We equip research and pilot lines that coat 200 mm silicon wafers with thin oxide, nitride and metal films.
They need a vacuum cluster tool for single-wafer atomic layer deposition, heated only, without plasma.

1. Twelve tools a year. This is a premium product: film quality and uptime come before price.
2. Four processes side by side, each with its own precursors, and docking places for two more later.
3. Standard cassettes of 25 wafers at 6.35 mm pitch. One cassette is changed while another runs. The operator sets it down 750 to 1000 mm above the floor.
4. Wafers travel 1100 mm above the floor. Docking slits are the 200 mm low type, 222 x 32 mm clear.
5. Wafer temperature 100 to 250 °C. Two doses and two purges take no more than 1 s. At least 25 wafers an hour with a 30 nm film.
6. Transfer chamber and locks pump down to 0.2 mbar.
7. Precursors include water and trimethylaluminium, which burns in air. Loss of power, air or nitrogen must shut them off, and so must an emergency stop, which must leave the exhaust running.
8. A lock door that shuts on a hand presses with 100 N at most.
9. Floor space 4.5 m wide and 3.5 m deep with all six processes, doors shut. As delivered, 2500 kg dry at most. It enters in sections through a door 1.5 m wide and 2.2 m high, by fork truck or on its own wheels.
10. Supply is 400 V three-phase, 15 kW at most as delivered, with air and nitrogen at 6 bar. Pumps and power cabinet stand elsewhere; vacuum lines are KF40. Exhaust ducts are 4 inch.
11. The maker is a vacuum machine builder with machining, sheet metal and frame welding. There is no money for moulds or castings, and vacuum welders are scarce.

# The design

**What the brief turns into**

1. *Time per wafer.* A 30 nm film at about 0.1 nm a cycle takes 300 cycles, or 5 min at 1 s each. Four reactors at 25 wafers an hour have 9.6 min per wafer, which leaves 4.6 min for exchange and heating. The robot has 144 s for the four moves of each wafer, so one blade is enough.
2. *Worst load on a gate.* With a lock vented and the hub pumped, air pushes the gate off its seat: 238 x 46 mm x 0.1 N/mm² = 1.1 kN.

**Six processes in 4.5 x 3.5 m**

3. *A hub with modules around it.* Each module is 656 mm wide and 1510 mm long. Six in one row with two 474 mm locks need 4.9 m, which is too wide. Three on each side of the robot would fit, but it would have to travel 1.3 m along them on a track in the vacuum. Around an eight-sided hub, with faces 500 mm from the axis, six modules span 4.08 m.
4. *Tapered noses.* Each module narrows to 410 mm at the hub, which leaves 51 mm between neighbours.
5. *Two locks on one front.* They take the place of two hub faces. Their transfer axes stand 19° to either side of the front, so both doors face the operator, with 68 mm between the covers.
6. *Sections that dock.* The hub has fork tubes, and each module has six levelling castors. Two spare faces are blanked.

**Moving a wafer without belts in the vacuum**

7. *Frog-leg arm.* Two coaxial torque motors drive 290 mm upper arms and 315 mm forearms. A belt-driven arm would put belts in the vacuum, where they wear and shed. Here a thin 316L can separates the stators, in air, from the rotors. Two wrist gears keep the blade straight.
8. *Reach and fold.* 290 + 315 + 245 = 850 mm covers the 832 mm to the cassette. Folded, the blade's corners swing at 391 mm inside the hub's 400 mm radius.
9. *Elevator under each cassette.* The cassette is set down at 876 mm. The lowest wafer must rise 199 mm to the transfer plane, and the stroke is 203 mm. A bellows seals the shaft, so screw, guide and motor stay in air.

**Shutting a slit without rubbing its seal**

10. *Wedged gate.* A plain slide would drag its O-ring across the slit. A second cylinder for the sealing motion would need room and another seal. One 75 mm stroke does both here: the first 20 mm draws the gate 2 mm off its seat along 1:10 wedges, and the next 55 mm drops it clear.
11. *Force.* With friction of 0.1 on wedge and back, 630 N / (0.1 + 0.2) = 2.1 kN. That exceeds the 1.1 kN of air, and the wedge cannot slip back. Whether it also squeezes the O-ring enough has to be worked out. Wedges and back must be DLC-coated to run dry.

**Fast doses into a hot reactor**

12. *Small volume.* The gap between chuck and showerhead is only 28 mm high. With the slit up to the gate, the process space is about 3 l. At 0.3 mbar it holds 0.9 cm³ of gas at normal pressure, and 1000 sccm replaces that in about 53 ms, if the KF40 line can hold that pressure at that flow, which is still to be calculated.
13. *Draw control.* A slotted rim on the chuck separates a lower draw chamber. Nitrogen fed there during a dose slows the outflow, and stops for the purge.
14. *Four valves in one 316L manifold.* Separate valves would add tube volume between seat and reactor. Each valve has a 0.2 mm domed diaphragm with 0.3 mm of stroke.
15. *Shut by default.* Nitrogen at 4.1 bar holds the piston up with about 200 N against a 126 N spring. Without current, the pilot sends nitrogen onto the diaphragm and shuts it. Without nitrogen, the spring does. The canisters' outlet valves are opened by air and shut by springs.
16. *Heat.* Chuck and stem weigh about 3.9 kg. Taking them from 20 to 300 °C needs 0.97 MJ, or 11 min at 1500 W before losses. A 10 mm PEEK frame separates the reactor from its slot valve, and a 31.75 mm PPS spacer separates it from the deck.

**Precursors behind sheet metal**

17. Canisters and gas lines sit in an exhausted cabinet with guard-locked doors, a flame detector and an exhaust monitor. These, a stop button and the chuck's cut-out form one safety loop in each module.

**Making twelve a year**

- *Chambers, valve bodies, reactors:* milled from solid 6061. Building the hub from plates would take over 4 m of vacuum weld, and the faces would still need milling.
- *Shafts, chucks, valve parts:* turned. Sealing and bearing seats are cut in one chucking where they must run true.
- *Frames:* sawn S235 tube and plate cut by laser or plasma, welded, then powder coated.
- *Covers:* mostly DC01 sheet 1.52 mm thick, cut by laser and bent. No part needs a mould.
- *Wetted parts:* 316L, aluminium, PTFE-coated foil, alumina and PEEK, with FFKM seals, and FKM at the slit and pump line.
- *Bought:* motors, cylinders, guides, ball screws, bearings, gauges, flow controllers, canisters, switchgear, O-rings and latches.

**Order of assembly**

1. Weld the hub stand and bolt on the chamber. Lift the robot drive in from below, then fit the arms from above.
2. Fit the lid and the bench-built slot valves.
3. Build each lock with its elevator and door, then bolt it to its valve.
4. Weld and coat each module frame. Fit reactor, pump line, gas lines, field cables, roof, doors and panels.
5. Dock each module on its PEEK frame, clip in the switchgear and wire it.

**Check against the brief**

1. Twelve a year: suits the processes chosen. Cost: not costed. Film quality and uptime: not shown, to be tested.
2. Four processes and two spare faces: met.
3. Cassettes: met, with two locks and set-down at 876 mm.
4. Wafer plane at 1100 mm: met. Slits 222 x 32 mm clear: missed at the corners, which are rounded by 8 mm in a slit of 225 x 32 mm. The buyer must be asked whether that is allowed; if not, the slits and the hub's tunnels to them must be cut higher.
5. Temperature: designed for 80 to 300 °C, to be tested. Nothing cools the chuck, so for wafers at 100 °C the walls must run cooler than their usual 150 to 180 °C; that setting is open. The 1 s cycle and 25 wafers an hour: to be tested.
6. 0.2 mbar: to be tested.
7. Shut-off on loss of power, air or nitrogen: met by springs and normally open pilots. Emergency stop: five buttons in series signal the power cabinet, which must drop the tool's supplies and leave the exhaust running; to be tested.
8. Door force: met. The cylinder lifts with 167 N at 3.4 bar, and nearly 100 N of that carries the door and its fittings, which leaves about 70 N. The stronger clamps act only over the last 5 mm, a gap too narrow for a hand.
9. Floor space: met, 3.14 x 3.14 m as delivered, and 4.08 m wide at the same depth with six modules. Mass: 2200 kg by estimate, to be weighed. Door: met; the hub with its slot valves is 1.30 m across, and a module is 1.96 m high with its collars. The locks have neither wheels nor fork tubes, and go in on a pallet.
10. Power: met. Each module's heaters take 3.0 kW. Four of them, four 240 W supplies and 600 W for the hub make 13.6 kW, of 15 kW allowed. Air, nitrogen, KF40 and duct connections: met.
11. Tooling: met, with no moulds or castings. Vacuum welds remain at pump stubs, bellows, elevator shafts and gas lines, and each chuck is brazed to its stem.

**Trade-offs and doubts**

- The diaphragm's life is unproven, and so is that of the gate bellows. Both stay open: a dose valve opens 1875 times an hour. Fatigue must be calculated and tested before release; if it falls short, the diaphragm needs less stroke and the bellows more length.
- The arm sags by an estimated 0.7 mm at full reach.
- The lowered lift pins end only 1 mm under the wafer pocket's floor, and vacuum and heat take up part of that. How much is to be worked out before release; if the pins could reach the wafer, they must be shortened.

**Open points**

- The reactor body stands uncovered below its shroud and runs at 150 to 180 °C, so protection from burns is missed there. The shroud must get a hot-surface label, and the body must cool before the shroud is lifted. Before release it must also get a fixed guard. At the nose only 12 mm lie between the body and the deck's edge, and a single painted sheet there would itself reach about 100 °C by estimate. A guard with insulation or a second skin has to be worked out for that room, and its own warmth tested.
- The shroud's latch merely ties its two halves together, so they can be lifted off a hot reactor by hand, and protection from burns is missed there too. Before release, fastenings have to be worked out that hold the shroud down and open only with a tool, yet let each half rise past the wall probe and the duct. The model still lacks both the guard and these fastenings.

design.py (build123d, millimetres) builds the pieces and their assembly, and ends with product, the parts list, where each made piece names the folder of its shop programs. Its other words: bodies: what moves as one, the first standing still; joins: how the copies of a body hold; joints: a tree, each at 0 in the pose drawn; stops: copies that meet at the end of a range; loops: pins that close a linkage; couples: gears, screws, belts and cables; followers: pushed along until they touch; springs: their two ends; order: each copy with the way it comes from, and how far; show: about six seconds of the product at work; yearly: how many are made in a year; spec: the ratings, loads, sizes and flows of such a product; drives: what moves each axis; tools: tool points with their payload; harnesses: wires and cables with their ends, holds and runs, cut to length. Part 1 of 8:

FILE: design.py
"""Cluster single-wafer ALD system for 200 mm wafers: a hub with its robot, two load locks, four process modules."""
from itertools import pairwise, product as grid
from math import acos, asin, atan2, ceil, copysign, cos, degrees, dist, hypot, pi, radians, sin, tan

from build123d import *


# ---- Layout. The origin is on the hub's axis at the floor. Hub and locks: x toward the locks. Modules: x outward.
MODULE_ANGLES = (0, 45, 90, 135)
BLANK_ANGLES = (270, 315)
FRONT_ANGLE = 202.5
LOCK_ANGLE = 19  # each lock's transfer axis, off the front
WAFER_Z, WAFER_D, WAFER_T = 1100, 200, 0.725
SLIT_Z, SLIT_W, SLIT_H = 1094, 225, 32  # slit 200 low: 222 clear between its round corners
HUB_SLIT, HUB_SLIT_SEAL = (236, 36, 17.5), (252, 52, 24)  # the hub's longer tunnels take a larger cutter
SLIT_SEAL = (238, 46, 12)  # the O-ring's path: long, high, corner radius

# ---- Stock and standards
SHEET, THICK_SHEET, DECK_T, CORNER_GAP = 1.52, 2.28, 3.04, 0.4
TUBE_S, TUBE_M, TUBE_L, TUBE_WALL, TUBE_CORNER = 25.4, 38.1, 50.8, 2.1, 3
CORD_S, CORD, CORD_L = 2.62, 3.53, 5.33  # O-ring cords
GROOVE_W, GROOVE_DEPTH = {CORD_S: 3.5, CORD: 4.7, CORD_L: 6.5}, {CORD_S: 2, CORD: 2.7, CORD_L: 4.1}  # 23% squeeze
PITCH = {4: 0.7, 5: 0.8, 6: 1, 8: 1.25, 10: 1.5, 12: 1.75, 16: 2}
M4, M5, M6, M8, M10, M12, M16 = PITCH.items()  # a thread is (diameter, pitch)
M8_FINE, M10_FINE, M12_FINE = (8, 1), (10, 1), (12, 1)
CLEAR = {4: 4.5, 5: 5.5, 6: 6.6, 8: 9, 10: 11}
COUNTERBORE = {4: 7.5, 5: 9.5, 6: 11, 8: 14.5, 10: 18}
KF_D, KF_RECESS, KF_WEB, KF_TUBE, KF_BORE, KF_LEG = 55, 41.2, 3.9, 44.4, 38, 65  # KF40
KF_NECK, KF_SOCKET, KF_HOSE, ACTUATOR_L = 20, 6, 46, 100
GAS_TUBE, GAS_BORE, GAS_BEND, DRAW_BEND = 6.35, 4.55, 19, 12.7
FACE_SEAL_THREAD, FACE_SEAL_NOSE, FACE_SEAL_HEX, FACE_SEAL_L = 14.29, (12.2, 4.8), (15.9, 15.7), 22  # face seal 1/4, male; nose and hexagon: across, and from the tip
FACE_SEAL_NUT, FACE_SEAL_GLAND = (19.05, -12.7, 7.9), 34  # face seal 1/4, female; nut: flats, and its ends from the seal face
B6001, B6010, B6804 = (12, 17.1, 28, 8), (50, 59.6, 80, 16), (20, 23.8, 32, 7)  # bore, inner ring, outside, width
B7001_PAIR = (12, 17.1, 28, 16)  # back to back
SHAFT_FIT, SEAT_FIT, THIN_SHAFT_FIT, THIN_SEAT_FIT = 0.012, -0.02, -0.02, -0.01  # bearing seats k5 and N7; for thin rings g6 and M6
TAPPING_PILOT, GROMMET_D, GROMMET_HOLE, STOP_D, STOP_HOLE, LIP_T, LIP_H = 3.3, 32, 33, 22, 22.3, 0.6, 1.5  # lip: what a bellows is welded to

# ---- Hub
HUB_FACE, HUB_LOCK_FACE, HUB_Z, HUB_H = 500, 626, 952, 188
HUB_BORE, HUB_FLOOR, HUB_SEAL_D = 800, 32, 820
HUB_PUMP_AT, HUB_TAPS = (-240, 0), [(-120, -230), (-120, 230)]  # pump; gauge and vent
HUB_SCREWS = [(420, 345), (420, -345), (-275, 345), (-275, -345)]
HUB_EYES = [(469, 343), (469, -343), (-445, 0)]  # sockets for lifting eyes, under the hinges and the lid
LID_SWITCH_AT, LID_SWITCH_HEAD, LID_SWITCH_L = (330, -345), 8, 16  # under a hinge lug
BLANK_W, BLANK_T, BLANK_LOW, BLANK_HIGH = 326, 9.53, -94, 36
LID_D, LID_T, LID_POCKET_Z, LID_RIB, LID_POCKET = 850, 48, 24, 22, (135, 400)
PORT_R, PORT = 320, (100, 126, 8, 9.5, 150)  # bore, thread, ledge height, glass thickness, ring
CENTRE_PORT = (202, 228, 20, 19, 245)
RING_T, RING_PITCH = 6, 1
REFLECTOR_D, SENSOR_R, SENSOR_RING_R = 32, 353.5, 290
LID_HANDLE_BAR, LID_HANDLE_RISE, LID_HANDLE_BENDS, HANDLE_ROD = (19, 4.76), 28, (98, 123), (9.525, 14.5)  # rod: diameter, bend radius
LID_HANDLES, LID_SLINGS, LID_HANDLE_R, LID_HANDLE_L, LID_EAR_Z = (90, 180, 270), (135, 225), 446, 296, 10
HINGE_X, HINGE_Y, HINGE_Z, HINGE_BASE, HINGE_PIN, LID_OPEN = 469, 343, 38, 10, 12, 70  # heights over the hub's top
HINGE_FLOAT = 1.1  # the lid lies level on its unsqueezed O-ring, and vacuum draws it down
ARM_SCREWS, ARM_EYE, HINGE_SCREWS = (-234, -99), -172, [(37, -22), (37, 14)]  # from the hinge pin
POST_X, POST_W, POST_H, POST_SCREWS = 596, 120, 450, [(-36, 0), (34, 0)]
POST_HOLE, BUMPER_Z = (-8, 165), 190
STRUT_TOP, STRUT_FOOT, STRUT_Y, STRUT_TUBE = (612, 413), (368, 84), 28, 268
ANCHOR_SCREWS = [(-29, 0), (29, 0)]
SKIRT_FACE, SKIRT_Z, SKIRT_SEAM, SKIRT_END, SKIRT_SCREW_Z, SKIRT_SCREWS = 498, 88, 168, 176, 331, (-49, -31)
SKIRT_LEG_SCREWS = [(492, 112), (492, 150)]
FORK_COVER_Z = (170, 303)
LEG_X, LEG_MID, LEG_Z, STAND_PLATE = (480, -335), (15, 490), 75, 12.7
HUB_BOX, HUB_ISLAND_X, HUB_ISLAND_SCREWS, GATE_LINES_Z = (300, 420, 175), 95, [(-15, -180), (-15, 180)], 680
STAND_RAIL_Z, FORK_X, FORK = 140, (220, -130), (152.4, 76.2)

# ---- Robot; heights over the hub's underside
UPPER_ARM, FOREARM, WRIST_HALF, BLADE_REACH, FOLDED_REACH = 290, 315, 20, 245, 285
ARM_T, RIGHT_ARM_Z, LEFT_ARM_Z, FOREARM_Z, WRIST_T = 16, 88, 108, 131.4, 8.4
GEAR_T, GEAR_SEAT, GEAR_FLAT = 6, 34, 15.5
BLADE_T, BLADE_W, BLADE_SCREWS = 2, 90, [(48, -20), (48, 20)]
DRIVE_HOLE, DRIVE_FLANGE_D, DRIVE_FLANGE_T, DRIVE_NECK, DRIVE_PCD, DRIVE_SEAL_D = 110, 190, 16, 80, 170, 130
ROTOR_D, STATOR_BORE, STATOR_D, MOTOR_L, MOTOR_Z, CAN_SEAL_D = 75, 78, 140, 50, (-78, -145), 96
OUTER_PCD, INNER_PCD, SHAFT_END, ROTOR_SEAT, HUB_SEAT = 44, 22, -80, 48, 18
SHAFT_THREAD, COVER_THREAD, HOUSING_L = (50, 1.5), (143, 1.5), 150
REGISTER_D, REGISTER_FIT, SPIGOT_H, CAN_FLANGE_T, CAN_L = 110, -0.08, 3, 5, 141  # H7/f7: one bore in the housing centres the can and the drive flange's spigot
SHOULDER_T, SHOULDER_BORE = 1.5, 24  # of the forearms' bearing seats

# ---- Slot valve; from the middle of its slit on the hub's side
VALVE_T, VALVE_HALF, VALVE_EAR, VALVE_TOP, VALVE_LOW, VALVE_END = 60, 162, 186, 44, -138, -384
VALVE_SPLIT, VALVE_WALL, VALVE_ROOM, EAR_Z = -62, 10, 138, (-115, 35)
VALVE_HUB_SCREWS = list(grid((-151, 151), (24, -24)))
VALVE_EAR_SCREWS = list(grid((-173, 173), (22, -41, -101)))
BONNET_T, BONNET_SEAL, BONNET_SCREWS = 18, (48, 286, 16), [(30, -153), (30, 153)]
STEM_X, GATE_HALF, GATE_DROP, GATE_LIFT, GATE_T, GATE_W, VALVE_ROOF = 24, 29, 55, 2, 10, 250, 32
CARRIER_W, CARRIER_FOOT, CARRIER_FRONT, CYLINDER_NOSE, GATE_CYLINDER_L = 120, -39, 35, (30, 1.5), 165
ROD_FLATS, ROD_SEAL_DEPTH = (-18, -2), 20  # under the bonnet, with the gate down
WEDGE_SLOPE, WEDGE_X, WEDGE_T, WEDGE_HALF, WEDGE_W = 0.1, 28, 10, 17, 16  # 1 in 10 locks itself
GATE_LUG_Z, GATE_STOP_AT, GATE_SPRING = 21, (32, -10), (14, 1.4, 38, 72)  # spring: outside, wire, fitted and free length, 44 to 18 N
GATE_BELLOWS, GATE_LIP_D, GATE_PORT_PITCH = (16, 26, CARRIER_FOOT - VALVE_LOW), 20, 12  # inner, outer, fitted length

# ---- Load lock; from the cassette's axis at the underside of the floor
LOCK_REACH, LOCK_Z, LOCK_H, LOCK_HALF, LOCK_SLANT, LOCK_FRONT = 832, 760, 565, 220, 204, 168
LOCK_FLOOR, LOCK_WALL, LOCK_ROOF = 25.4, 22, 32
COVER_X, COVER_HALF, COVER_LOW, COVER_SCREW_X = 206, 237, -652, 156
COVER_SCREWS_OUT, COVER_SCREWS_IN = (549, 433, 405, 320, 206, 90, -104, -257, -411, -561), (549, -561)
LOWER_COVER_Z = (-665, -12)
DOOR_HALF, DOOR_Z, DOOR_T, DOOR_LIFT, DOOR_STROKE = 193, (38, 417), 28, 5, 385
DOOR_SEAL, DOOR_WINDOW, DOOR_WINDOW_Z = (345, 340, 35), (76, 130), 250
HATCH_AT, HATCH, HATCH_SEAL = (-32, 245), (218, 325), (166, 276, 28)
DOORWAY, HATCHWAY = (320, 315, 22), (150, 260, 20)
HATCH_SCREWS = [*grid((-98, 98), (-100, 0, 100)), (0, 152), (0, -152)]
LOCK_EYES, LOCK_DIMPLES, LOCK_SENSOR_AT = [(140, 210), (140, -210), (-22, -208), (-188, 136)], [(128, 62), (-112, -26)], (-59, -84)
LOCK_PUMP_AT, LOCK_TAPS = (-65, 125), [(25, 160), (25, -160)]  # pump; gauge and vent
SPINE_X, SPINE_T, SPINE_L, SPINE_SCREWS = 62, 19.05, 660, [(108, -75), (108, 75)]
LOCK_LINES_Z, SPINE_TIES = -230, {"cables": (-86, -220), "motor": (-86, -545), "hoses": (86, -330), "door": (86, -110)}
SILL_SCREWS, SILL_TONGUE, LOCK_STOP_AT = [(71.5, -70), (71.5, 70)], (-110, 90), (112, -78)  # tongue: its end and half width
RAIL_ENDS, RAIL_PITCH, BLOCK_Z = (-420, -120), 60, -372  # rail of size 20
RAIL_SCREWS, BLOCK_SCREWS = range(RAIL_ENDS[0] + RAIL_PITCH // 2, RAIL_ENDS[1], RAIL_PITCH), list(grid((-16, 16), (BLOCK_Z - 18, BLOCK_Z + 18)))
SHELF_Z, SCREW_AT, BRACKET_Z, BRACKET_H = -312, (20, -70), -445, 75
BRACKET_SCREWS, MOTOR_SCREWS = [(-18, -12), (18, -65)], [(-23.57, -23.57), (23.57, 23.57)]  # NEMA 23
LIFT_STROKE, LIFT_FLANGE_T, LIFT_PCD, LIFT_SEAL_D, PLATFORM_Z, PLATFORM_T = 203, 12, 72, 52, 104, 12
LIFT_LIMIT, LIFT_TRAVEL, STOP_LUG = LIFT_STROKE + 4, LIFT_STROKE + 6, (-56, -44, 8)  # lifts at the top switch and the end stop; lug: its sides, and its reach into the spine
LIFT_SHAFT_D, LIFT_FOOT_T, LIFT_SPIGOT = 28.575, 10, (20, 5)
ELEVATOR_BELLOWS = (39, 59, -SHELF_Z - LIFT_FOOT_T - LIFT_FLANGE_T - LIP_H)
RETAINER_THREAD, BRACKET_TOP = (33, 1.5), 14
LIMIT_SWITCHES, LIMIT_SWITCH_OUT = [(-70, SHELF_Z - 10), (-70, SHELF_Z + LIFT_LIMIT)], 34.5  # home and top, and from lock nut to face
DOOR_SWITCH_AT, DOOR_SWITCH_OUT, DOOR_SWITCH_L = (-34, -52), 39, 70  # its place in the spine, and how far its face stands out
DOOR_CLAMP_Y, DOOR_CLAMP_D, DOOR_CLAMP_L, DOOR_EAR = 214, 38, 21, (15, 60, 6)  # ear: long, high, thick
DOOR_DRIVE_Z, RODLESS_SCREWS = -85, (-32, -560)
SLOT_FIRST, SLOT_PITCH, SLOT_H = 25.4, 6.35, 1.8  # wafer slots 200

# ---- Process module
BASE_X, NOSE_HALF, TAPER_X, HALF_W, TAIL_X, SOLE_END = 562, 205, 1068, 328, 2072, 1950
SOLE_Z, SOLE_T, DECK_Z, REAR_POST_X = 84, 19.05, 940, 1803
CASTORS = [(x, s * y) for x, y in ((604, 183), (1320, 292), (1918, 292)) for s in (-1, 1)]
PANEL_DEPTH, PANEL_GAP, PANEL_TAB, LATCH_DROP, LATCH_HOLE = 12.7, 3, 2.5, 35, 50
RIGHT_RAIL_Z, LEFT_RAIL_Z, MULLION_X, TAIL_LATCH_X, TAIL_TAB_X = 337, 596, 1452, 1960, 1880
BOX_DEPTH, BOX_RIM, BOX_FRONT_T, BOX_OPEN, BOX_DOOR_LIFT, KNUCKLE_Z = 180, 24, DECK_T, 60, 15, 3.2
BOX_WINDOW, BOX_LATCH = (28, 142, 202, 110), (258, 0, 128, 102)  # middle and size, on the door
STRIKE_H, BOLT_T, BOLT_THROW, KNUCKLES = 18, 8, 12, ((-155, -125), (95, 125))  # knuckles: of the fixed leaf
BOX_HINGE_L, DIN_RAILS, DIN_L, BOARD, BOARD_Z = 310, (110, -100), 630, (90, 70, 1.6), 14
BOARD_PLUGS = {"J1": (31, 27), "J2": (-14, 27), "J3": (-19, -27)}  # pin 1 of supply, commands and pilots
SWITCHGEAR = {  # rail, place along it, width, height, depth
    "Main breaker": (0, -240, 72, 85, 70), "Contactor": (0, -170, 45, 80, 95), "Safety relay": (0, -110, 22.5, 100, 115), "Controller": (0, 70, 270, 100, 80),
    "Board carrier": (0, 264, 96, 76, 18), "Power supply": (1, -250, 63, 125, 114), "Heater relays": (1, -100, 180, 110, 120), "Terminal strip": (1, 150, 240, 60, 45)}
BETWEEN_STOPS, END_STOP_W = ("Main breaker", "Controller", "Power supply", "Heater relays", "Terminal strip"), 9
ENTRY_Y, EARTH_STUD_AT, EARTH_RINGS = -225, (-290, -225), (3, 10, 17)
ENTRIES = {"mains": (-204, 11), "heaters": (-100, 20), "network": (5, 6), "reactor": (50, 12.5), "cabinet": (150, 18)}  # place and bore of each grommet
DECK_ENTRY_Y, DECK_ENTRIES = -115, {"heaters": (1505, 15), "cabinet": (1600, 17.5), "cylinder air": (1660, 8.5), "island air": (1700, 6), "pilot gas": (1740, 6)}
FACILITY_ENTRY_X, FACILITY_ENTRIES = -170, {"air": (255, 6), "network": (330, 6), "nitrogen": (405, 6.5), "stop": (480, 4)}
BOX_TIES = {  # place and direction of each bundle; the last six are behind the box
    "feed": (-204, -10, 90), "riser low": (-318, -120, 90), "riser": (-318, 60, 90), "left": (-140, 10, 0), "middle": (10, 10, 0), "right": (190, 10, 0),
    "heaters low": (-125, 10, 90), "heaters high": (-300, 150, 0), "network low": (-15, -20, 90), "reactor low": (30, -20, 90), "reactor high": (-250, 225, 0), "cabinet low": (152, 180, 90)}
BULKHEAD_TIES = {
    "low": (-115, 180, 90), "middle": (-115, 420, 90), "high": (-115, 740, 90), "left": (170, 540, 0), "air": (60, 780, 90)}
LOUVRE_X, LOUVRE_Y, LOUVRE_L, LOUVRE_W, LOUVRE_H = (-72, 68), (-46, -76, -106, -136, -166), 96, 14, 5
BAY_REGULATORS, BAY_GAUGE, BAY_SWITCH, BAY_FITTINGS = [(-45, 160), (-45, 8)], (20, 96), (98, 66), (35, -98)
REGULATOR_PORT = (55, 13)
INLET_AT = (20, 300)  # in the facility bulkhead
FACILITY_X, FLOOR_INSET = REAR_POST_X + 8, 44
BAY_HOLES = [(-140, 155), (-140, 20), (-140, -90), (-95, -150), (112, 172)]
CABINET_X, CABINET_NOSE, CHAMFER_X, BULKHEAD_X, ROOF_Z, ROOF_RIM = 1067, 192, 1297, 1550, 1930, 27
CABINET_FLANGE, BACK_DEPTH, DUCT_FLANGE, TONGUE_H, ROOF_HOOKS, HOOK_Y = 32, 25, 30, 20, (1640, 1980), 312
DOOR_SILL, DOOR_FINGER, FINGER_PLAY, POST_HALF = 26, (14, 22), 0.6, 76  # finger: wide, and how far it passes the post's flange
TAP_R, MONITOR_PORTS = 42, {"gas": (-18, 60), "vent": (18, 60)}  # pressure taps in the collars' throats
FLAME_AT, FLAME_D = (0, 1340), 30  # y and z in the bulkhead
SEAM_SIZE, SEAM_HALF = 0.3, 305
GAS_COLLAR_AT, VENT_COLLAR_AT, COLLAR_D, COLLAR_H = (1375, -120), (1788, 0), 108, 30
ACCESS_COVER, ACCESS_Z, ACCESS_PITCH, ACCESS_LAP, ISLAND_SCREWS = (450, 436), 1699, 410, 28, list(grid((1912, 1960), (1296, 1384)))
DISPLAY_AT, DISPLAY = (1944, 1582), (86, 182)
DOOR_GAP, HANDLE_L, HANDLE_OUT, DOOR_HANDLE_Z, DOOR_HANDLE_X, DOOR_HANDLE_Y = 6, 152.4, 34, 1432, 1390, 86
DUCT_X, DUCT_HALF, DUCT_Z, DUCT_SCREWS = (733, 937), 64, (1749, 1900), list(grid((748, 916), (1735, 1763)))
REACTOR_X, SHROUD_R, SHROUD_TOP, SHROUD_HANDLE_Z, SHROUD_LATCH_Z = 768, 200, 1460, 1316, 1293
SPACER_T, BODY_HALF, BODY_CHAMFER, COLLAR_R = 31.75, 195, 81, 194

# ---- Reactor; heights over the underside of its body
BODY_SHOULDER, BODY_H, BARRIER_T, LID_FLANGE, LID_BOSS = 143, 155, 3, 12, 35
SLIT_BARRIER_T = 10
REACTOR_BORE, REACTOR_FLOOR, DRAW_LEDGE, DRAW_FLOOR_D, REACTOR_SEAL_D, REACTOR_PCD = 300, 28, 88, 282, 316, 344
REACTOR_SCREWS = [(-130, -135), (-130, 135), (172, 0)]
CHUCK_Z, CHUCK_T, CHUCK_D, CHUCK_POCKET, CHUCK_SEAL_D, HEATER_D, CHUCK_TAIL = 88, 25, 220, 0.6, 62, 174, 150
SHOWER_D, SHOWER_T, SHOWER_PCD, LID_PLUG = 250, 6, 232, 11
PIN_PCD, PIN_STROKE, HOOP_Z, HOOP_T, PIN_ROD_R, PIN_CYLINDER_R, PIN_ANGLE = 140, 23, 46, 8, 115, 272, 45
PIN_BELLOWS_Z, PIN_BELLOWS_L, YOKE_Z, YOKE_T, PIN_SINK = -8, 70, -84, 22, 1  # sink: of the lowered pins under the pocket's floor
PIN_D, PIN_HOLE, PIN_ROD_D, PIN_BELLOWS, PIN_THREAD, STEM_THREAD = 4, 4.2, 12, (19, 30, PIN_BELLOWS_L), (18, 1.5), (40, 1.5)
EXHAUST_R, STUB_L, TRAP_L, FORELINE_AT = 105, 70, 300, (70, 230)
GAUGE_TUBE, GAUGE_BORE, GAUGE_NECK = 12.7, 10.9, 80
PROBE_AT, WALL_HEATERS = (-151, 151), [(-40, -168), (-40, 168)]
HEATER_L, HEATER_HEAD, HEATER_WAY, PIN_BRACKET_SCREWS = 112, 8, 20, [(-30, 100), (30, 100)]
PROBE_WAY, PROBE_WAY_D, MAT_D, MAT_T, MAT_LEADS = (-128, 168), 15, 244, 1.5, (40, 85)
PIN_PORTS, PIN_LINES = {"up": (23, 23), "down": (-23, 23), "": (23, -23)}, (20, 34)  # under the lift cylinder, and the lines' way down its bracket
MANIFOLD_H, MANIFOLD_HALF, MANIFOLD_ENDS, MANIFOLD_SEAL, MANIFOLD_SCREWS = 40, 46, (-40, 152), (150, 22, 10), [(8, 30), (104, 30), (56, -30)]
FAST_VALVES = {"draw": (-16, -1), "dose A": (32, 1), "dose B": (80, 1), "purge": (128, -1)}  # place and inlet side, with room for a socket on each nut
INLET_Y, SEAT_Z, DIAPHRAGM_T, VALVE_STROKE, UNION_L, UNION_NUT = 36, -15, 0.2, 0.3, 120, (82, 103)  # nut: its ends
DRAW_Y, DRAW_LOOP = 136, (72, 42)  # loop: where the draw line rises to clear its fitting, and how far
SEAT_D, SEAT_BORE, SEAT_PROUD, WELL_D, WELL_DEPTH, CONTROL_D = 6, 4.4, 0.05, 11, 2, 23
DIAPHRAGM_D, DOME_R, DOME_CORNERS, BOOSTER, GLAND_D = 25.8, 100, (3.25, 8.75), (10, 35), 12.7
BONNET_D, BONNET_FLATS, BONNET_FLANGE, BONNET_TOP, CLAMP_EDGE_R = 31, 28, (34, -12.6, -7.4), 50, 0.4  # flange: diameter, underside, top
NUT_THREAD, NUT_DEPTH, NUT_FLATS, NUT_SHOULDER, NUT_TOP, KEY_Z = (36, 1.5), 7.7, 36, 2, 9, (-13, -10)  # key: floor and top of the pocket that takes the bonnet's flats
CAP_THREAD, CAP_FLATS, CAP_H, STEM_D, STEM_SEAL_Z, PISTON_D, CYLINDER_Z, PILOT_Z, BANJO_L = (28, 1), 27, 14, 8, 11, 26, 24, 18, 4
RESTRICTOR_D, RESTRICTOR_DEPTH, FEED_D, FEED_ANGLE, DRAW_OUTLET_D, DRAW_OUTLET_Z = 2.2, 29.5, 3.7, 40, 5.5, -24
SPRING_Z, VALVE_SPRING = 35, (18, 2.5, 25, 30.5)  # outside, wire, fitted and free length: 126 N
LINE_Z = {"draw": 1850, "dose A": 1850, "dose B": 1790, "purge": 1790}
CANISTER_X, CANISTER_D, CANISTER_H, MFC_Y = {"dose A": 1420, "dose B": 1240}, 124, 330, {"draw": -165, "purge": -199}
SOURCE_VALVE_Z, PURGE_HOSE, SOURCE_WAY_D, TEE_T = 259, 8, 30, 10
HOOD_D, HOOD_TOP = 60, 310
SOURCE_WAYS = {"dose A": (165, 1180), "dose B": (215, 1140), "air": (190, 1260)}  # y and z of the holes in the bulkhead
RACK, RACK_H, STRAP_Z, STRAP_W, STRAP_T = (360, 160), 110, 135, 25, 1.2
MFC_HALF, MFC_AXIS, NITROGEN_TUBE, NITROGEN_Y, BRANCH_HOLE, VALVE_TWIST = 62, 12.7, (9.525, 22, 6.525), -297.5, 6.4, 25  # tube: outside, bend, bore
MFC_FEET = [(34.5, 9), (-34.5, -9)]  # MFC foot

# ---- Sizes that follow
HUB_TOP = HUB_Z + HUB_H
FOREARM_T = B7001_PAIR[3]
BLADE_Z = FOREARM_Z + FOREARM_T + 1 - BLADE_T
BLADE_FLOOR = WAFER_Z - HUB_Z - BLADE_Z
LEG_Y = SKIRT_FACE / cos(pi / 8) * sin(pi / 4) - SHEET - TUBE_L / 2
LEGS = [(x, s * y) for x, y in ((LEG_X[0], LEG_Y), LEG_MID, (LEG_X[1], LEG_Y)) for s in (1, -1)]
FORK_TOP = STAND_RAIL_Z + TUBE_L + FORK[1]
HUB_FACES = [(a - FRONT_ANGLE, HUB_FACE) for a in MODULE_ANGLES] + [(s * LOCK_ANGLE, HUB_LOCK_FACE) for s in (1, -1)]
SPARE_FACES = [(a - FRONT_ANGLE, HUB_FACE) for a in BLANK_ANGLES]
SENSOR_ANGLES = sorted((angle for angle, _ in HUB_FACES), reverse=True)
WEDGE_RUN = GATE_LIFT / WEDGE_SLOPE
GATE_STROKE = WEDGE_RUN + GATE_DROP
GATE_SEAT_X = VALVE_T - VALVE_WALL
GATE_ROD_TOP = BONNET_T - VALVE_LOW + CARRIER_FOOT
STRUT_L = hypot(STRUT_TOP[0] - STRUT_FOOT[0], STRUT_TOP[1] - STRUT_FOOT[1])
LOCK_REAR = HUB_LOCK_FACE + VALVE_T - LOCK_REACH
CLAMP_STROKE = DOOR_LIFT + 0.3
DOOR_MID = sum(DOOR_Z) / 2
SILL_Z = SOLE_Z + SOLE_T
RAIL_Z = DECK_Z - DECK_T - TUBE_L
STOP_Z = RAIL_Z + TUBE_L / 2
TAPER_L = hypot(TAPER_X - BASE_X, HALF_W - NOSE_HALF)
TAPER_ANGLE = degrees(atan2(HALF_W - NOSE_HALF, TAPER_X - BASE_X))
BAY_X = (TAPER_X + TUBE_S, REAR_POST_X)
BAY_W, BAY_MID = BAY_X[1] - BAY_X[0], sum(BAY_X) / 2
TAPER_BAY = (4 + TUBE_S, TAPER_L - 4)
BOX_H = RAIL_Z - RIGHT_RAIL_Z - TUBE_S
DIN_TOP = SHEET + 7.5 - BOX_DEPTH
BOX_DOOR = (BAY_W - 2 * BOX_RIM - 2 * PANEL_GAP, BOX_H - 2 * BOX_RIM - 2 * PANEL_GAP)
BOX_PIN = (-BOX_DOOR[0] / 2 - PANEL_GAP / 2, 0, KNUCKLE_Z)
CABINET_H = ROOF_Z - THICK_SHEET - DECK_Z
CABINET_POST_X = CABINET_X + THICK_SHEET
GAS_DOOR_H = ROOF_Z - ROOF_RIM - 2 - DECK_Z
EXHAUST_TAPS = {name: (x + TAP_R, y) for name, (x, y) in (("gas", GAS_COLLAR_AT), ("vent", VENT_COLLAR_AT))}
CABINET_MID = ((BULKHEAD_X + TAIL_X) / 2, DECK_Z + CABINET_H / 2)
REAR_OPENING = 2 * (HALF_W - CABINET_FLANGE)
BODY_Z = DECK_Z + SPACER_T
BODY_FRONT = HUB_FACE + VALVE_T + SLIT_BARRIER_T - REACTOR_X
CHAMFER_R = (2 * BODY_HALF - BODY_CHAMFER) * cos(pi / 4)
LID_Z = BODY_H + BARRIER_T
SHROUD_Z = BODY_Z + LID_Z + LID_FLANGE
SHROUD_FACE = SHROUD_R * cos(pi / 10)
MANIFOLD_TOP = BODY_Z + LID_Z + LID_BOSS + MANIFOLD_H
RESTRICTOR_Y, FEED_L = (WELL_D + SEAT_D) / 4, RESTRICTOR_DEPTH / sin(radians(FEED_ANGLE))
PISTON_SEAL_Z = SPRING_Z - 3.5
RACK_X = sum(CANISTER_X.values()) / len(CANISTER_X)
STRAP_HALF = max(CANISTER_X.values()) - RACK_X + CANISTER_D / 2
DRAW_PATH = [(0, MANIFOLD_HALF - 4, 0), (0, DRAW_LOOP[0], 0), (0, *DRAW_LOOP), (0, DRAW_Y, DRAW_LOOP[1]), (0, DRAW_Y, BODY_Z + CHUCK_Z + 6 - MANIFOLD_TOP - DRAW_OUTLET_Z)]
ACCESS_SCREWS = [(CABINET_MID[0] + i * ACCESS_PITCH / 2, ACCESS_Z + j * ACCESS_PITCH / 2) for i, j in grid((-1, 1), repeat=2)]
MFC_X, MFC_END = BULKHEAD_X + MFC_AXIS, MFC_HALF + FACE_SEAL_GLAND
MFC_SCREWS = [(y + u, LINE_Z[gas] + v) for gas, y in MFC_Y.items() for u, v in MFC_FEET]
UTILITY_MID = ((MULLION_X + REAR_POST_X) / 2, (SILL_Z + LEFT_RAIL_Z) / 2)
NITROGEN_START = (UTILITY_MID[0] - BAY_REGULATORS[0][0], HALF_W - TUBE_M - REGULATOR_PORT[0], UTILITY_MID[1] + BAY_REGULATORS[0][1] + REGULATOR_PORT[1])
TEE_Z = sum(SOURCE_WAYS[gas][1] for gas in CANISTER_X) / len(CANISTER_X)
NITROGEN_WAY = (NITROGEN_START[0], NITROGEN_START[1] - 6)

X, Y, Z = Vector(1, 0, 0), Vector(0, 1, 0), Vector(0, 0, 1)
ACTUATOR_AT, ACTUATOR_WAY = Z * -50, X.rotate(Axis.Y, 30)  # of the roughing valves
CUT = Mode.SUBTRACT


# ======== Outlines ========
def turn(point, angle):
    c, s = cos(radians(angle)), sin(radians(angle))
    return point[0] * c - point[1] * s, point[0] * s + point[1] * c


def circle_of(d, count, start=0):
    return [turn((d / 2, 0), start + 360 * k / count) for k in range(count)]


def oblong(w, h, r=0, at=(0, 0)):
    return [(at[0] + i * w / 2, at[1] + j * h / 2, r) for i, j in ((-1, -1), (1, -1), (1, 1), (-1, 1))]


def shifted(points, du, dv):
    return [(p[0] + du, p[1] + dv, *p[2:]) for p in points]


def turned_by(points, angle):
    return [(*turn(p, angle), *p[2:]) for p in points]


def threaded(screw, tip, shoulder):
    """Part of a turned profile: an outside thread from its chamfered tip to the relief at its shoulder."""
    d, pitch = screw
    relief, root = shoulder + copysign(1.6 * pitch, tip - shoulder), d / 2 - 0.7 * pitch
    return [(d / 2, tip, -0.65 * pitch), (d / 2, relief), (root, relief), (root, shoulder)]


def rounded(points, r):
    return [(p[0], p[1], r) for p in points]


def handed(points, side):
    """The outline itself (side 1), or its mirror image with the same sense of turning."""
    return [(p[0], side * p[1], *p[2:]) for p in points][::side]


def inset(points, by, closed=True):
    """The polyline that runs parallel on the left."""
    p = [Vector(q[0], q[1]) for q in points]
    lefts = [Z.cross((b - a).normalized()) for a, b in pairwise(p + p[:1] if closed else p)]
    pairs = pairwise(lefts[-1:] + lefts if closed else lefts[:1] + lefts + lefts[-1:])
    return [tuple(q + (a + b) * (by / (1 + a.dot(b))))[:2] for q, (a, b) in zip(p, pairs)]


def bent_path(points, radii, closed=False):
    """Straights and tangent arcs through corner points; a negative radius is a chamfer of that size."""
    corners = []
    for k, (p, r) in enumerate(zip(points, radii)):
        if not r:
            corners.append((p, None, p))
            continue
        a, b = (points[k - 1] - p).normalized(), (points[(k + 1) % len(points)] - p).normalized()
        half = acos(a.dot(b)) / 2
        if r < 0:
            corners += [(q, None, q) for q in (p - a * r, p - b * r)]
        else:
            corners.append((p + a * (r / tan(half)), p + (a + b).normalized() * (r / sin(half) - r), p + b * (r / tan(half))))
    edges = []
    for this, following in pairwise(corners + corners[:1] if closed else corners):
        if this[1] is not None:
            edges.append(Edge.make_three_point_arc(*this))
        if (following[0] - this[2]).length > 1e-6:
            edges.append(Edge.make_line(this[2], following[0]))
    return Wire(edges)


def outline(points):
    """A closed wire through (u, v) or (u, v, corner radius)."""
    return bent_path([Vector(p[0], p[1]) for p in points], [p[2] if len(p) > 2 else 0 for p in points], closed=True)


# ======== Connections ========
def terminals(piece, side, x=0, z=25, pitch=5):
    """A row in the top (1) or bottom (-1) of a device on a DIN rail."""
    return "ferrule", (x, side * SWITCHGEAR[piece][3] / 2, z), Y * side, X, pitch


def field_terminals(x):
    """A row in the front of the terminal strip."""
    _, _, _, high, depth = SWITCHGEAR["Terminal strip"]
    return "ferrule", (x, -0.4 * high, 0.7 * depth), Z, X, 3.5


SOCKETS, SOCKET_L, ELBOW_L = {"M8": 8, "M12": 12, "M17": 17}, 12, 15
HUB_LINES = ["left lock", "left lock gate", "module 4 gate", "module 3 gate", "module 2 gate", "hub", "module 1 gate", "right lock gate", "right lock"]  # from left to right
PLUG_LENGTHS = {"M8": 30, "M12": 40, "M17": 52, "D-sub": 34, "RJ45": 22, "ring": 11, "ferrule": 5}  # from the socket's mouth to the free cable
PORTS = {  # of each unit: kind, place, way out, and the row and pitch of its terminals
    "Mains inlet": {"": ("ferrule", (0, 0, -28), -Z, X, 5)},
    "Earth stud": {name: ("ring M6", (0, 0, z), way, Z) for name, z, way in zip(("mains", "supply", "heaters"), EARTH_RINGS, (X, Y, (X + Y).normalized()))},
    "Main breaker": {"in": terminals("Main breaker", -1, pitch=18), "out": terminals("Main breaker", 1, z=38, pitch=18), "tap": terminals("Main breaker", 1, 18, 12, 18)},
    "Contactor": {"in": terminals("Contactor", 1, z=38, pitch=10), "out": terminals("Contactor", -1, z=55, pitch=10), "coil": terminals("Contactor", -1, z=8, pitch=10)},
    "Power supply": {"in": terminals("Power supply", -1, pitch=7.5), "out": terminals("Power supply", 1, z=30, pitch=7.5)},
    "Safety relay": {"": terminals("Safety relay", -1, pitch=4)},
    "Heater relays": {"in": terminals("Heater relays", 1, -60, 55, 10), "commands": terminals("Heater relays", 1, 40), "earth": terminals("Heater relays", -1, -78),
                      "out": terminals("Heater relays", -1, z=60, pitch=6)},
    "Controller": {"supply": terminals("Controller", -1, -110), "signals": terminals("Controller", -1, 55, pitch=3.5), "commands": terminals("Controller", 1, 110),
                   "network": ("RJ45", (-45, -50, 40), -Y, X)},
    "Terminal strip": {"supply": terminals("Terminal strip", 1, -82, 12), "signals": terminals("Terminal strip", 1, -25, pitch=3.5),
                       "pilots": terminals("Terminal strip", 1, 85, pitch=3.5), "reactor": field_terminals(-72), "cabinet": field_terminals(38)},
    "Chuck heater": {"": ("lead", (0, 0, -CHUCK_TAIL), -Z), "sensors": ("lead", (0, -3.5, 12 - CHUCK_TAIL), -Y)},
    "Wall heater": {"": ("lead", (0, 0, HEATER_L + HEATER_HEAD), Z)},
    "Lid heater": {"": ("lead", (*MAT_LEADS, 6), Z), "sensor": ("lead", (MAT_LEADS[0], -MAT_LEADS[1], 6), Z)},
    "Canister": {"": ("lead", (0, -CANISTER_D / 2, 120), -Y), "purge gas": ("fitting", (0, HOOD_D / 2 + FACE_SEAL_L + 1, SOURCE_VALVE_Z - 16), Y),
                 "outlet air": ("fitting", (40, 10, SOURCE_VALVE_Z), Y), "purge air": ("fitting", (-40, 10, SOURCE_VALVE_Z), Y)},
    "Purge tee": {gas: ("fitting", (-TEE_T - FACE_SEAL_L, 0, SOURCE_WAYS[gas][1] - TEE_Z), -X) for gas in CANISTER_X},
    "Wall probe": {"": ("screw", (8, 0, 7), Vector(5, 0, 3).normalized(), Y, 1.5)},
    "Vacuum gauge": {"": ("M12 4", (0, 0, -100 - SOCKET_L), -Z)},
    "Reactor gauge": {"": ("M12 4", (0, 0, -100 - GAUGE_NECK - SOCKET_L), -Z)},
    "Lift cylinder case": {name: ("fitting", (*at, 0), -Z) if name else ("M8 4", (*at, -SOCKET_L), -Z) for name, at in PIN_PORTS.items()},
    "Foreline trap": {"": ("fitting", (0, 0, TRAP_L), Z)},
    "Roughing valve": {"": ("fitting", ACTUATOR_AT + ACTUATOR_WAY * (ACTUATOR_L - 12) + ACTUATOR_WAY.cross(-Y) * 24, ACTUATOR_WAY.cross(-Y)),
                       "out": ("fitting", (0, 0, -2 * KF_LEG), -Z)},
    "Pilot valve": {"": ("lead", (0, 12, 28), Y)},
    "Valve bonnet": {"": ("fitting", (0, -BONNET_FLATS / 2, PILOT_Z), -Y)},
    "Flow controller": {"": ("D-sub 9", (0, 0, 115), Z, X)},
    "Door interlock": {"": ("M8 4", (0, 0, -10 - SOCKET_L), -Z)},
    "Exhaust monitor": {"": ("M12 8", (0, -60, -60 - SOCKET_L), -Z), **{name: ("fitting", (*at, -60), -Z) for name, at in MONITOR_PORTS.items()}},
    "Roof": {name: ("fitting", (x - CHAMFER_X, y, -THICK_SHEET), -Z) for name, (x, y) in EXHAUST_TAPS.items()},
    "Flame detector": {"": ("M8 4", (0, 0, -30 - SOCKET_L), -Z)},
    "Stop button": {"": ("ferrule", (0, 5, -48), -Z, X, 10), "plant": ("ferrule", (0, -5, -48), -Z, X, 10)},
    "Valve island": {"": ("M12 5", (36 + SOCKET_L, 35, -32), X), "pilots": ("fitting", (0, 60, -32), Y, X, 14), "out": ("fitting", (10, -60, -38), -Y, X, 14),
                     "in": ("fitting", (-24, -60, -38), -Y), "pilot gas": ("fitting", (-24, -60, -20), -Y), "sources": ("fitting", (36, -30, -38), X, Y, 10)},
    "Regulator": {"in": ("fitting", (0, 0, -70), -Z), "out": ("fitting", (0, REGULATOR_PORT[1], -REGULATOR_PORT[0]), Y),
                  "branch": ("fitting", (0, -REGULATOR_PORT[1], -62), -Y)},
    "Air manifold": {name: ("fitting", (*at, -25), -Z) for name, at in zip(("switch", "gauge", "in", "island"), circle_of(20, 4))},
    "Hub controller": {**{name: ("ferrule", (-60, 35 * k - 140, HUB_BOX[2]), Z, X, 3.5) for k, name in enumerate(HUB_LINES)}, "sensors": ("ferrule", (-60, 175, HUB_BOX[2]), Z, X, 3.5),
                       "lid": ("ferrule", (-60, -175, HUB_BOX[2]), Z, X, 3.5), "stop": ("M8 4", (-HUB_BOX[0] / 2 - SOCKET_L, -160, 90), -X),
                       **{name: ("M17 12", (*at, HUB_BOX[2] + SOCKET_L), Z) for name, at in
                          (("swing", (-125, 90)), ("reach", (-125, 50)), ("right lock elevator", (20, 190)), ("left lock elevator", (20, -190)))},
                       "island": ("M12 5", (-10, -20, HUB_BOX[2] + SOCKET_L), Z), "mains": ("M12 power 3", (-HUB_BOX[0] / 2 - SOCKET_L, 100, 90), -X),
                       "network": ("M12 8", (-HUB_BOX[0] / 2 - SOCKET_L, -100, 90), -X)},
    "Hub valve island": {**{name: ("fitting", (10, 37.5 * k - 150, 60), Z, X, 12) for k, name in enumerate(HUB_LINES)},
                         "": ("M12 5", (-28, -20, 60 + SOCKET_L), Z), "in": ("fitting", (20, -170, 35), -Y)},
    "Torque motor stator": {"": ("lead", (STATOR_D / 2 - 4, 0, -4), X)},
    "Elevator motor case": {"": ("lead", (0, -27.5, -90), -Y)},
    "Gate cylinder case": {"": ("fitting", (0, 0, -GATE_CYLINDER_L), -Z, Y, GATE_PORT_PITCH), "switches": ("lead", (15, 0, -GATE_CYLINDER_L), -Z)},
    "Vent valve": {"": ("M8 3", (0, 0, -75 - SOCKET_L), -Z), "gas": ("fitting", (14, 0, -14), X)},
    "Limit switch": {"": ("lead", (0, 0, 46), Z)},
    "Door safety switch": {"": ("lead", (0, 0, DOOR_SWITCH_L), Z)},
    "Door cylinder case": {"": ("lead", (20, -22, -150), -Y), "air": ("fitting", (20, 22, -50), Y, X, 10),
                           "clamp 1": ("fitting", (34, 22, -33), Y), "clamp 2": ("fitting", (34, -22, -33), -Y)},
    "Door shifter case": {"": ("fitting", (25, -30, 18), -Y, X, 12)},
    "Door clamp case": {"": ("fitting", (0, -DOOR_CLAMP_D / 2, 8), -Y)},
    "Wafer sensor": {"": ("lead", (-9, 0, -38), -X)},
    "Lid interlock": {"": ("lead", (0, 0, -LID_SWITCH_L), -Z)},
    "Pressure gauge": {"": ("fitting", (0, 0, -30), -Z)},
    "Pressure switch": {"": ("M8 4", (0, 7, -25 - SOCKET_L), -Z), "air": ("fitting", (0, -9, -25), -Z)},
}


# ======== Features; each acts on the part being built. Across x a sketch has (y, z), across y (x, z), across z (x, y) ========
def across(axis, at, frame):
    plane = {"x": Plane.YZ.offset(at), "y": Plane.XZ.offset(-at), "z": Plane.XY.offset(at)}[axis]
    plane = Plane(frame * plane.location)
    return plane, -plane.z_dir if axis == "y" else plane.z_dir


def prism(points, start, end, axis="z", mode=Mode.ADD, frame=Location()):
    plane, way = across(axis, start, frame)
    with BuildSketch(plane) as sketch:
        add(Face(outline(points)))
    extrude(sketch.sketch, end - start, dir=way, mode=mode)


def block(x0, x1, y0, y1, z0, z1, mode=Mode.ADD, r=0, frame=Location()):
    prism(rounded([(x0, y0), (x1, y0), (x1, y1), (x0, y1)], r), z0, z1, "z", mode, frame)


def rod(d, start, end, at=((0, 0),), axis="z", mode=Mode.ADD, frame=Location()):
    plane, way = across(axis, start, frame)
    with BuildSketch(plane) as sketch:
        with Locations(*at):
            Circle(d / 2)
    extrude(sketch.sketch, end - start, dir=way, mode=mode)


def drill(d, start, end, at=((0, 0),), axis="z", frame=Location()):
    rod(d, start, end, at, axis, CUT, frame)


def tap(screw, start, end, at=((0, 0),), axis="z", frame=Location()):
    """A tapped hole; its core hole goes two pitches deeper than the thread."""
    d, pitch = screw
    drill(d, start, end, at, axis, frame)
    drill(d - pitch, start, end + copysign(2 * pitch, end - start), at, axis, frame)


def blended(outlines, discs, radius, start, end):
    """Outlines and discs (diameter, middle) as one plate, with the cutter's radius in its inside corners."""
    with BuildSketch(Plane.XY.offset(start)) as sketch:
        for points in outlines:
            add(Face(outline(points)))
        for d, at in discs:
            with Locations(at):
                Circle(d / 2)
        face = sketch.face()
        fillet([v for v in face.vertices() if sum(face.is_inside(Vector(v) + p) for p in circle_of(0.2, 48, 1)) > 25], radius)
    extrude(sketch.sketch, end - start, dir=Z)


def hexagon(flats, start, end, mode=Mode.ADD, frame=Location()):
    prism(circle_of(flats / cos(pi / 6), 6), start, end, mode=mode, frame=frame)


def turned(profile, mode=Mode.ADD, frame=Location()):
    """A profile of (radius, z) turned about z."""
    with BuildSketch(Plane(frame * Plane.XZ.location)) as sketch:
        add(Face(outline(profile)))
    revolve(sketch.sketch, Axis.Z.located(frame), mode=mode)


def countersink(size, top, at):
    for x, y in at:
        turned([(0, top), (1.125 * size, top), (0, top - 1.125 * size)], CUT, Pos(x, y))


def folded(points, start, end, axis="z", t=SHEET, frame=Location()):
    """A strip of sheet on the left of a polyline, bent at an inside radius of one thickness."""
    p = [Vector(*q) for q in points]
    left = [(b - a).cross(c - b).Z > 0 for a, b, c in zip(p, p[1:], p[2:])]
    near = [(*q, r) for q, r in zip(points, [0, *(2 * t if k else t for k in left), 0])]
    far = [(*q, r) for q, r in zip(inset(points, t, closed=False), [0, *(t if k else 2 * t for k in left), 0])]
    prism(near + far[::-1], start, end, axis, frame=frame)


def tray(points, depths, t=SHEET, relief=CORNER_GAP):
    """A sheet with its outer face on z = 0 and a flange folded down from each edge that has a depth; corners are relieved."""
    flat = inset(points, 2 * t)
    prism(flat, -t, 0)
    inner = inset(points, t)
    for (a, b), corners, depth in zip(pairwise(flat + flat[:1]), pairwise(inner + inner[:1]), depths):
        edge = Pos(*a) * Rot(Z=degrees(atan2(b[1] - a[1], b[0] - a[0])))
        start, end = ((edge.inverse() * Pos(*p)).position.X for p in corners)
        if depth:
            folded([(t, 0), (-2 * t, 0), (-2 * t, -depth)], relief, hypot(b[0] - a[0], b[1] - a[1]) - relief, "x", t, edge)
            block(start + CORNER_GAP, end - CORNER_GAP, -2 * t, -t, -depth, -3 * t, frame=edge)


def tie_bridges(ties, frame=Location()):
    """In a sheet under z = 0: a hole for the cable tie on each side of every bundle."""
    drill(6, -2 * SHEET, 2 * SHEET, [p for x, y, angle in ties.values() for p in shifted(circle_of(14, 2, angle + 90), x, y)], frame=frame)


def sockets(piece):
    """The receptacles of a unit's round plugs."""
    for kind, at, way, *_ in PORTS[piece].values():
        if d := SOCKETS.get(kind.split()[0]):
            rod(d, -SOCKET_L, 0, frame=facing(at, way))
            drill(d / 8, -6, 0, circle_of(0.42 * d, int(kind.split()[-1])), frame=facing(at, way))


def entry_strip(entries):
    """A row of grommets along x; their necks go down through the sheet under z = 0."""
    places = [(x, 0) for x, _ in entries.values()]
    block(places[0][0] - 20, places[-1][0] + 20, -20, 20, 0, 5, r=6)
    rod(GROMMET_D, -5, 0, places)
    for x, bore in entries.values():
        drill(bore, -5, 5, [(x, 0)])


def slots(size, pitch, count, start, end, at=(0, 0), axis="z"):
    """A row of vents or seams; pitch and count are pairs, along the sketch's two axes."""
    plane, way = across(axis, start, Location())
    with BuildSketch(plane) as sketch:
        with Locations(at), GridLocations(*pitch, *count):
            Rectangle(*size)
    extrude(sketch.sketch, end - start, dir=way, mode=CUT)


def box_tube(length, w, h, start=0, end=0):
    """Along x, with its outer side on y = 0 and its middle on z = 0; start and end are mitres."""
    prism([(0, 0), (length, 0), (length - w * tan(radians(end)), w), (w * tan(radians(start)), w)], -h / 2, h / 2)
    prism(oblong(w, h, TUBE_CORNER, (w / 2, 0)), 0, length, "x", Mode.INTERSECT)
    prism(oblong(w - 2 * TUBE_WALL, h - 2 * TUBE_WALL, TUBE_CORNER - TUBE_WALL, (w / 2, 0)), 0, length, "x", CUT)


def bent_rod(points, d, radius, bore=0):
    p = [Vector(*q) for q in points]
    with BuildSketch(Plane(p[0], z_dir=p[1] - p[0])) as sketch:
        Circle(d / 2)
        if bore:
            Circle(bore / 2, mode=CUT)
    sweep(sketch.sketch, bent_path(p, [0, *[radius] * (len(p) - 2), 0]))


def bow(length, out):
    """A handle's path from foot to foot."""
    return [(0, -length / 2, 0), (0, -length / 2, out), (0, length / 2, out), (0, length / 2, 0)]


def ring_groove(d, face, into, cord=CORD, frame=Location()):
    """An O-ring's groove of mean diameter d, in the face at that height; into is 1 upward and -1 downward."""
    depth = GROOVE_DEPTH[cord]
    turned(oblong(GROOVE_W[cord], depth, at=(d / 2, face + into * depth / 2)), CUT, frame)


def path_groove(points, face, into, axis="z", cord=CORD, frame=Location()):
    """The same along a convex outline."""
    plane, way = across(axis, face, frame)
    half = GROOVE_W[cord] / 2
    with BuildSketch(plane) as sketch:
        add(Face(outline(rounded(inset(points, -half), points[0][2] + half))))
        add(Face(outline(rounded(inset(points, half), points[0][2] - half))), mode=CUT)
    extrude(sketch.sketch, into * GROOVE_DEPTH[cord], dir=way, mode=CUT)


def sunk(cord=CORD):
    """How far under the grooved face an O-ring's middle lies."""
    return GROOVE_DEPTH[cord] - cord / 2


def cord_ring(points, cord=CORD):
    path = outline(points)
    with BuildSketch(Plane(path @ 0, z_dir=path % 0)) as sketch:
        Circle(cord / 2)
    sweep(sketch.sketch, path)


def sleeve(bore, outside, start, end):
    turned([(bore / 2, start), (outside / 2, start), (outside / 2, end), (bore / 2, end)])


def kf_flange(frame=Location()):
    """KF40 flange with its face on z = 0, looking up."""
    back = -3 - (KF_D - KF_TUBE) / 2 * tan(radians(15))
    turned([(KF_BORE / 2, -2.5), (KF_RECESS / 2, -2.5), (KF_RECESS / 2, 0), (KF_D / 2, 0), (KF_D / 2, -3), (KF_TUBE / 2, back),
            (KF_TUBE / 2, -KF_NECK), (KF_BORE / 2, -KF_NECK)], frame=frame)


def pump_port(floor, at):
    """Through a chamber's floor, with a socket for the pump stub."""
    drill(KF_BORE, 0, floor, [at])
    drill(KF_TUBE + 0.1, 0, KF_SOCKET, [at])

def face_seal_male(tip):
    """Face seal 1/4, with its bead on that place's z = 0."""
    rod(FACE_SEAL_NOSE[0], -FACE_SEAL_NOSE[1], 0, frame=tip)
    rod(FACE_SEAL_THREAD, -FACE_SEAL_L, -FACE_SEAL_NOSE[1], frame=tip)
    hexagon(FACE_SEAL_HEX[0], -FACE_SEAL_L, -FACE_SEAL_HEX[1], frame=tip)


def lock_nut(d, face, outside, width, slot):
    """DIN 981, with its narrow face on z = 0."""
    turned([(d / 2, 0), (face / 2, 0), (outside / 2, -width / 4), (outside / 2, -width), (d / 2, -width)])
    for angle in range(0, 360, 90):
        block(outside / 2 - 0.4 * slot, outside, -slot / 2, slot / 2, -width, 0, CUT, frame=Rot(Z=angle))


def welded_bellows(size):
    sleeve(size[0], size[1], 0, size[2])


def coil_spring(size):
    outside, wire, fitted, _ = size
    sleeve(outside - 2 * wire, outside, 0, fitted)


def facing(point, way, x_dir=None):
    """The place whose z points that way."""
    return Plane(point, x_dir=x_dir, z_dir=way).location


FLIP = Rot(X=180)


# ======== Standard screws ========
def make_cap_screw(size, length, vented=False):
    with BuildPart() as part:
        head = {4: 7, 5: 8.5, 6: 10, 8: 13, 10: 16}[size] / 2
        turned([(0, -length), (size / 2, -length), (size / 2, 0), (head, 0), (head, 0.9 * size), (head - 0.1 * size, size), (0, size)])
        hexagon({4: 3, 5: 4, 6: 5, 8: 6, 10: 8}[size], 0.45 * size, size, CUT)
        if vented:
            drill(size / 4, -length, size)
    return part.part


def make_button_screw(size, length):
    with BuildPart() as part:
        turned([(0, -length), (size / 2, -length), (size / 2, 0), (0.95 * size, 0), (0.95 * size, 0.15 * size), (0.42 * size, 0.55 * size), (0, 0.55 * size)])
        hexagon({4: 2.5, 5: 3, 6: 4}[size], 0.22 * size, size, CUT)
    return part.part


def make_tapping_screw():
    with BuildPart() as part:
        turned([(0, -9.5), (0.4, -9.5), (2.1, -6.1), (2.1, 0), (4, 0), (4, 2), (2.6, 3.5), (0, 3.5)])
        hexagon(2.8, 1.5, 3.5, CUT)
    return part.part


def make_nut(size, flats, high):
    with BuildPart() as part:
        hexagon(flats, 0, high)
        drill(size, 0, high)
    return part.part


def make_countersunk_screw(size, length, vented=False):
    with BuildPart() as part:
        turned([(0, -length), (size / 2, -length), (size / 2, -0.62 * size), (1.12 * size, 0), (0, 0)])
        hexagon({4: 2.5, 5: 3, 6: 4}[size], -0.44 * size, 0, CUT)
        if vented:
            drill(size / 4, -length, 0)
    return part.part


# ======== Hub stand and skirts ========
def sensor_places():
    return [turn((SENSOR_R, 0), angle) for angle in SENSOR_ANGLES]


def make_hub_leg():
    with BuildPart() as part:
        box_tube(HUB_Z - STAND_PLATE - LEG_Z, TUBE_L, TUBE_L)
    return part.part


def make_hub_front_leg():
    with BuildPart() as part:
        box_tube(HUB_Z - STAND_PLATE - LEG_Z, TUBE_L, TUBE_L)
        drill(5, 0, TUBE_L, [(z - LEG_Z, LEG_X[0] - x) for x, z in SKIRT_LEG_SCREWS], "y")
    return part.part


def make_hub_rail():
    with BuildPart() as part:
        box_tube(LEG_X[0] - LEG_X[1] - TUBE_L, TUBE_L, TUBE_L)
    return part.part


def make_hub_outrigger():
    with BuildPart() as part:
        box_tube(LEG_MID[1] - LEG_Y - TUBE_L, TUBE_L, TUBE_L)
    return part.part


def make_fork_tube():
    with BuildPart() as part:
        box_tube(2 * LEG_Y + TUBE_L, *FORK)
        drill(5, 0, FORK[1], [(LEG_Y + TUBE_L / 2, FORK[0] / 2)])
    return part.part


def make_foot_plate():
    with BuildPart() as part:
        block(-120, 25, -25, 25, -STAND_PLATE, 0, r=5)
        drill(16, -STAND_PLATE, 0)
        drill(11, -STAND_PLATE, 0, [(-60, 0), (-100, 0)])  # for a transport castor
    return part.part


def make_stand_top():
    with BuildPart() as part:
        half = [(510, 378), (340, 378), (45, 516), (-20, 516), (-362, 380)]
        prism(half + handed(half, -1), -STAND_PLATE, 0)
        prism(rounded(inset(half + handed(half, -1), 62), 20), -STAND_PLATE, 0, mode=CUT)
        drill(CLEAR[10], -STAND_PLATE, 0, HUB_SCREWS)
        drill(28, -STAND_PLATE, 0, [*sensor_places(), LID_SWITCH_AT])
    return part.part


def make_levelling_foot():
    with BuildPart() as part:
        turned([(0, 0), (25, 0), (25, 8), (12, 16), (0, 16)])
        hexagon(21, 16, 22)
        rod(16, 22, 90)
    return part.part


def make_skirt_bracket():
    with BuildPart() as part:
        folded([(-150, 0), (0, 0), (0, 80)], -65, -15, "y", 4.76)
        drill(5, -5, 0, [(y, SKIRT_SCREW_Z - FORK_TOP) for y in SKIRT_SCREWS], "x")
    return part.part


def skirt_line(start):
    """From the hub's ear round the corner to the seam."""
    corner = turn((SKIRT_FACE / cos(pi / 8), 0), 45)
    return [(start, corner[1]), corner, turn((SKIRT_FACE, SKIRT_SEAM - 0.5), 67.5)]


def front_skirt(side):
    """The right one has two screws at each end, the left one has one."""
    face = Rot(Z=side * 67.5)
    folded(handed(skirt_line(528), side), 0, HUB_Z - 1 - SKIRT_Z)
    drill(CLEAR[5], 490, 500, [(side * y, SKIRT_SCREW_Z - SKIRT_Z) for y in SKIRT_SCREWS[side < 0:]], "x", face)
    drill(CLEAR[5], side * 370, side * 390, shifted(SKIRT_LEG_SCREWS[side < 0:], 0, -SKIRT_Z), "y")
    prism(oblong(180, 96, 8, (side * -32, FORK_TOP - 42 - SKIRT_Z)), 490, 500, "x", CUT, face)
    if side < 0:
        drill(60, 490, 500, [(0, GATE_LINES_Z - SKIRT_Z)], "x", face)  # for the lines of the gate behind it


def make_hub_skirt_right():
    with BuildPart() as part:
        front_skirt(1)
    return part.part
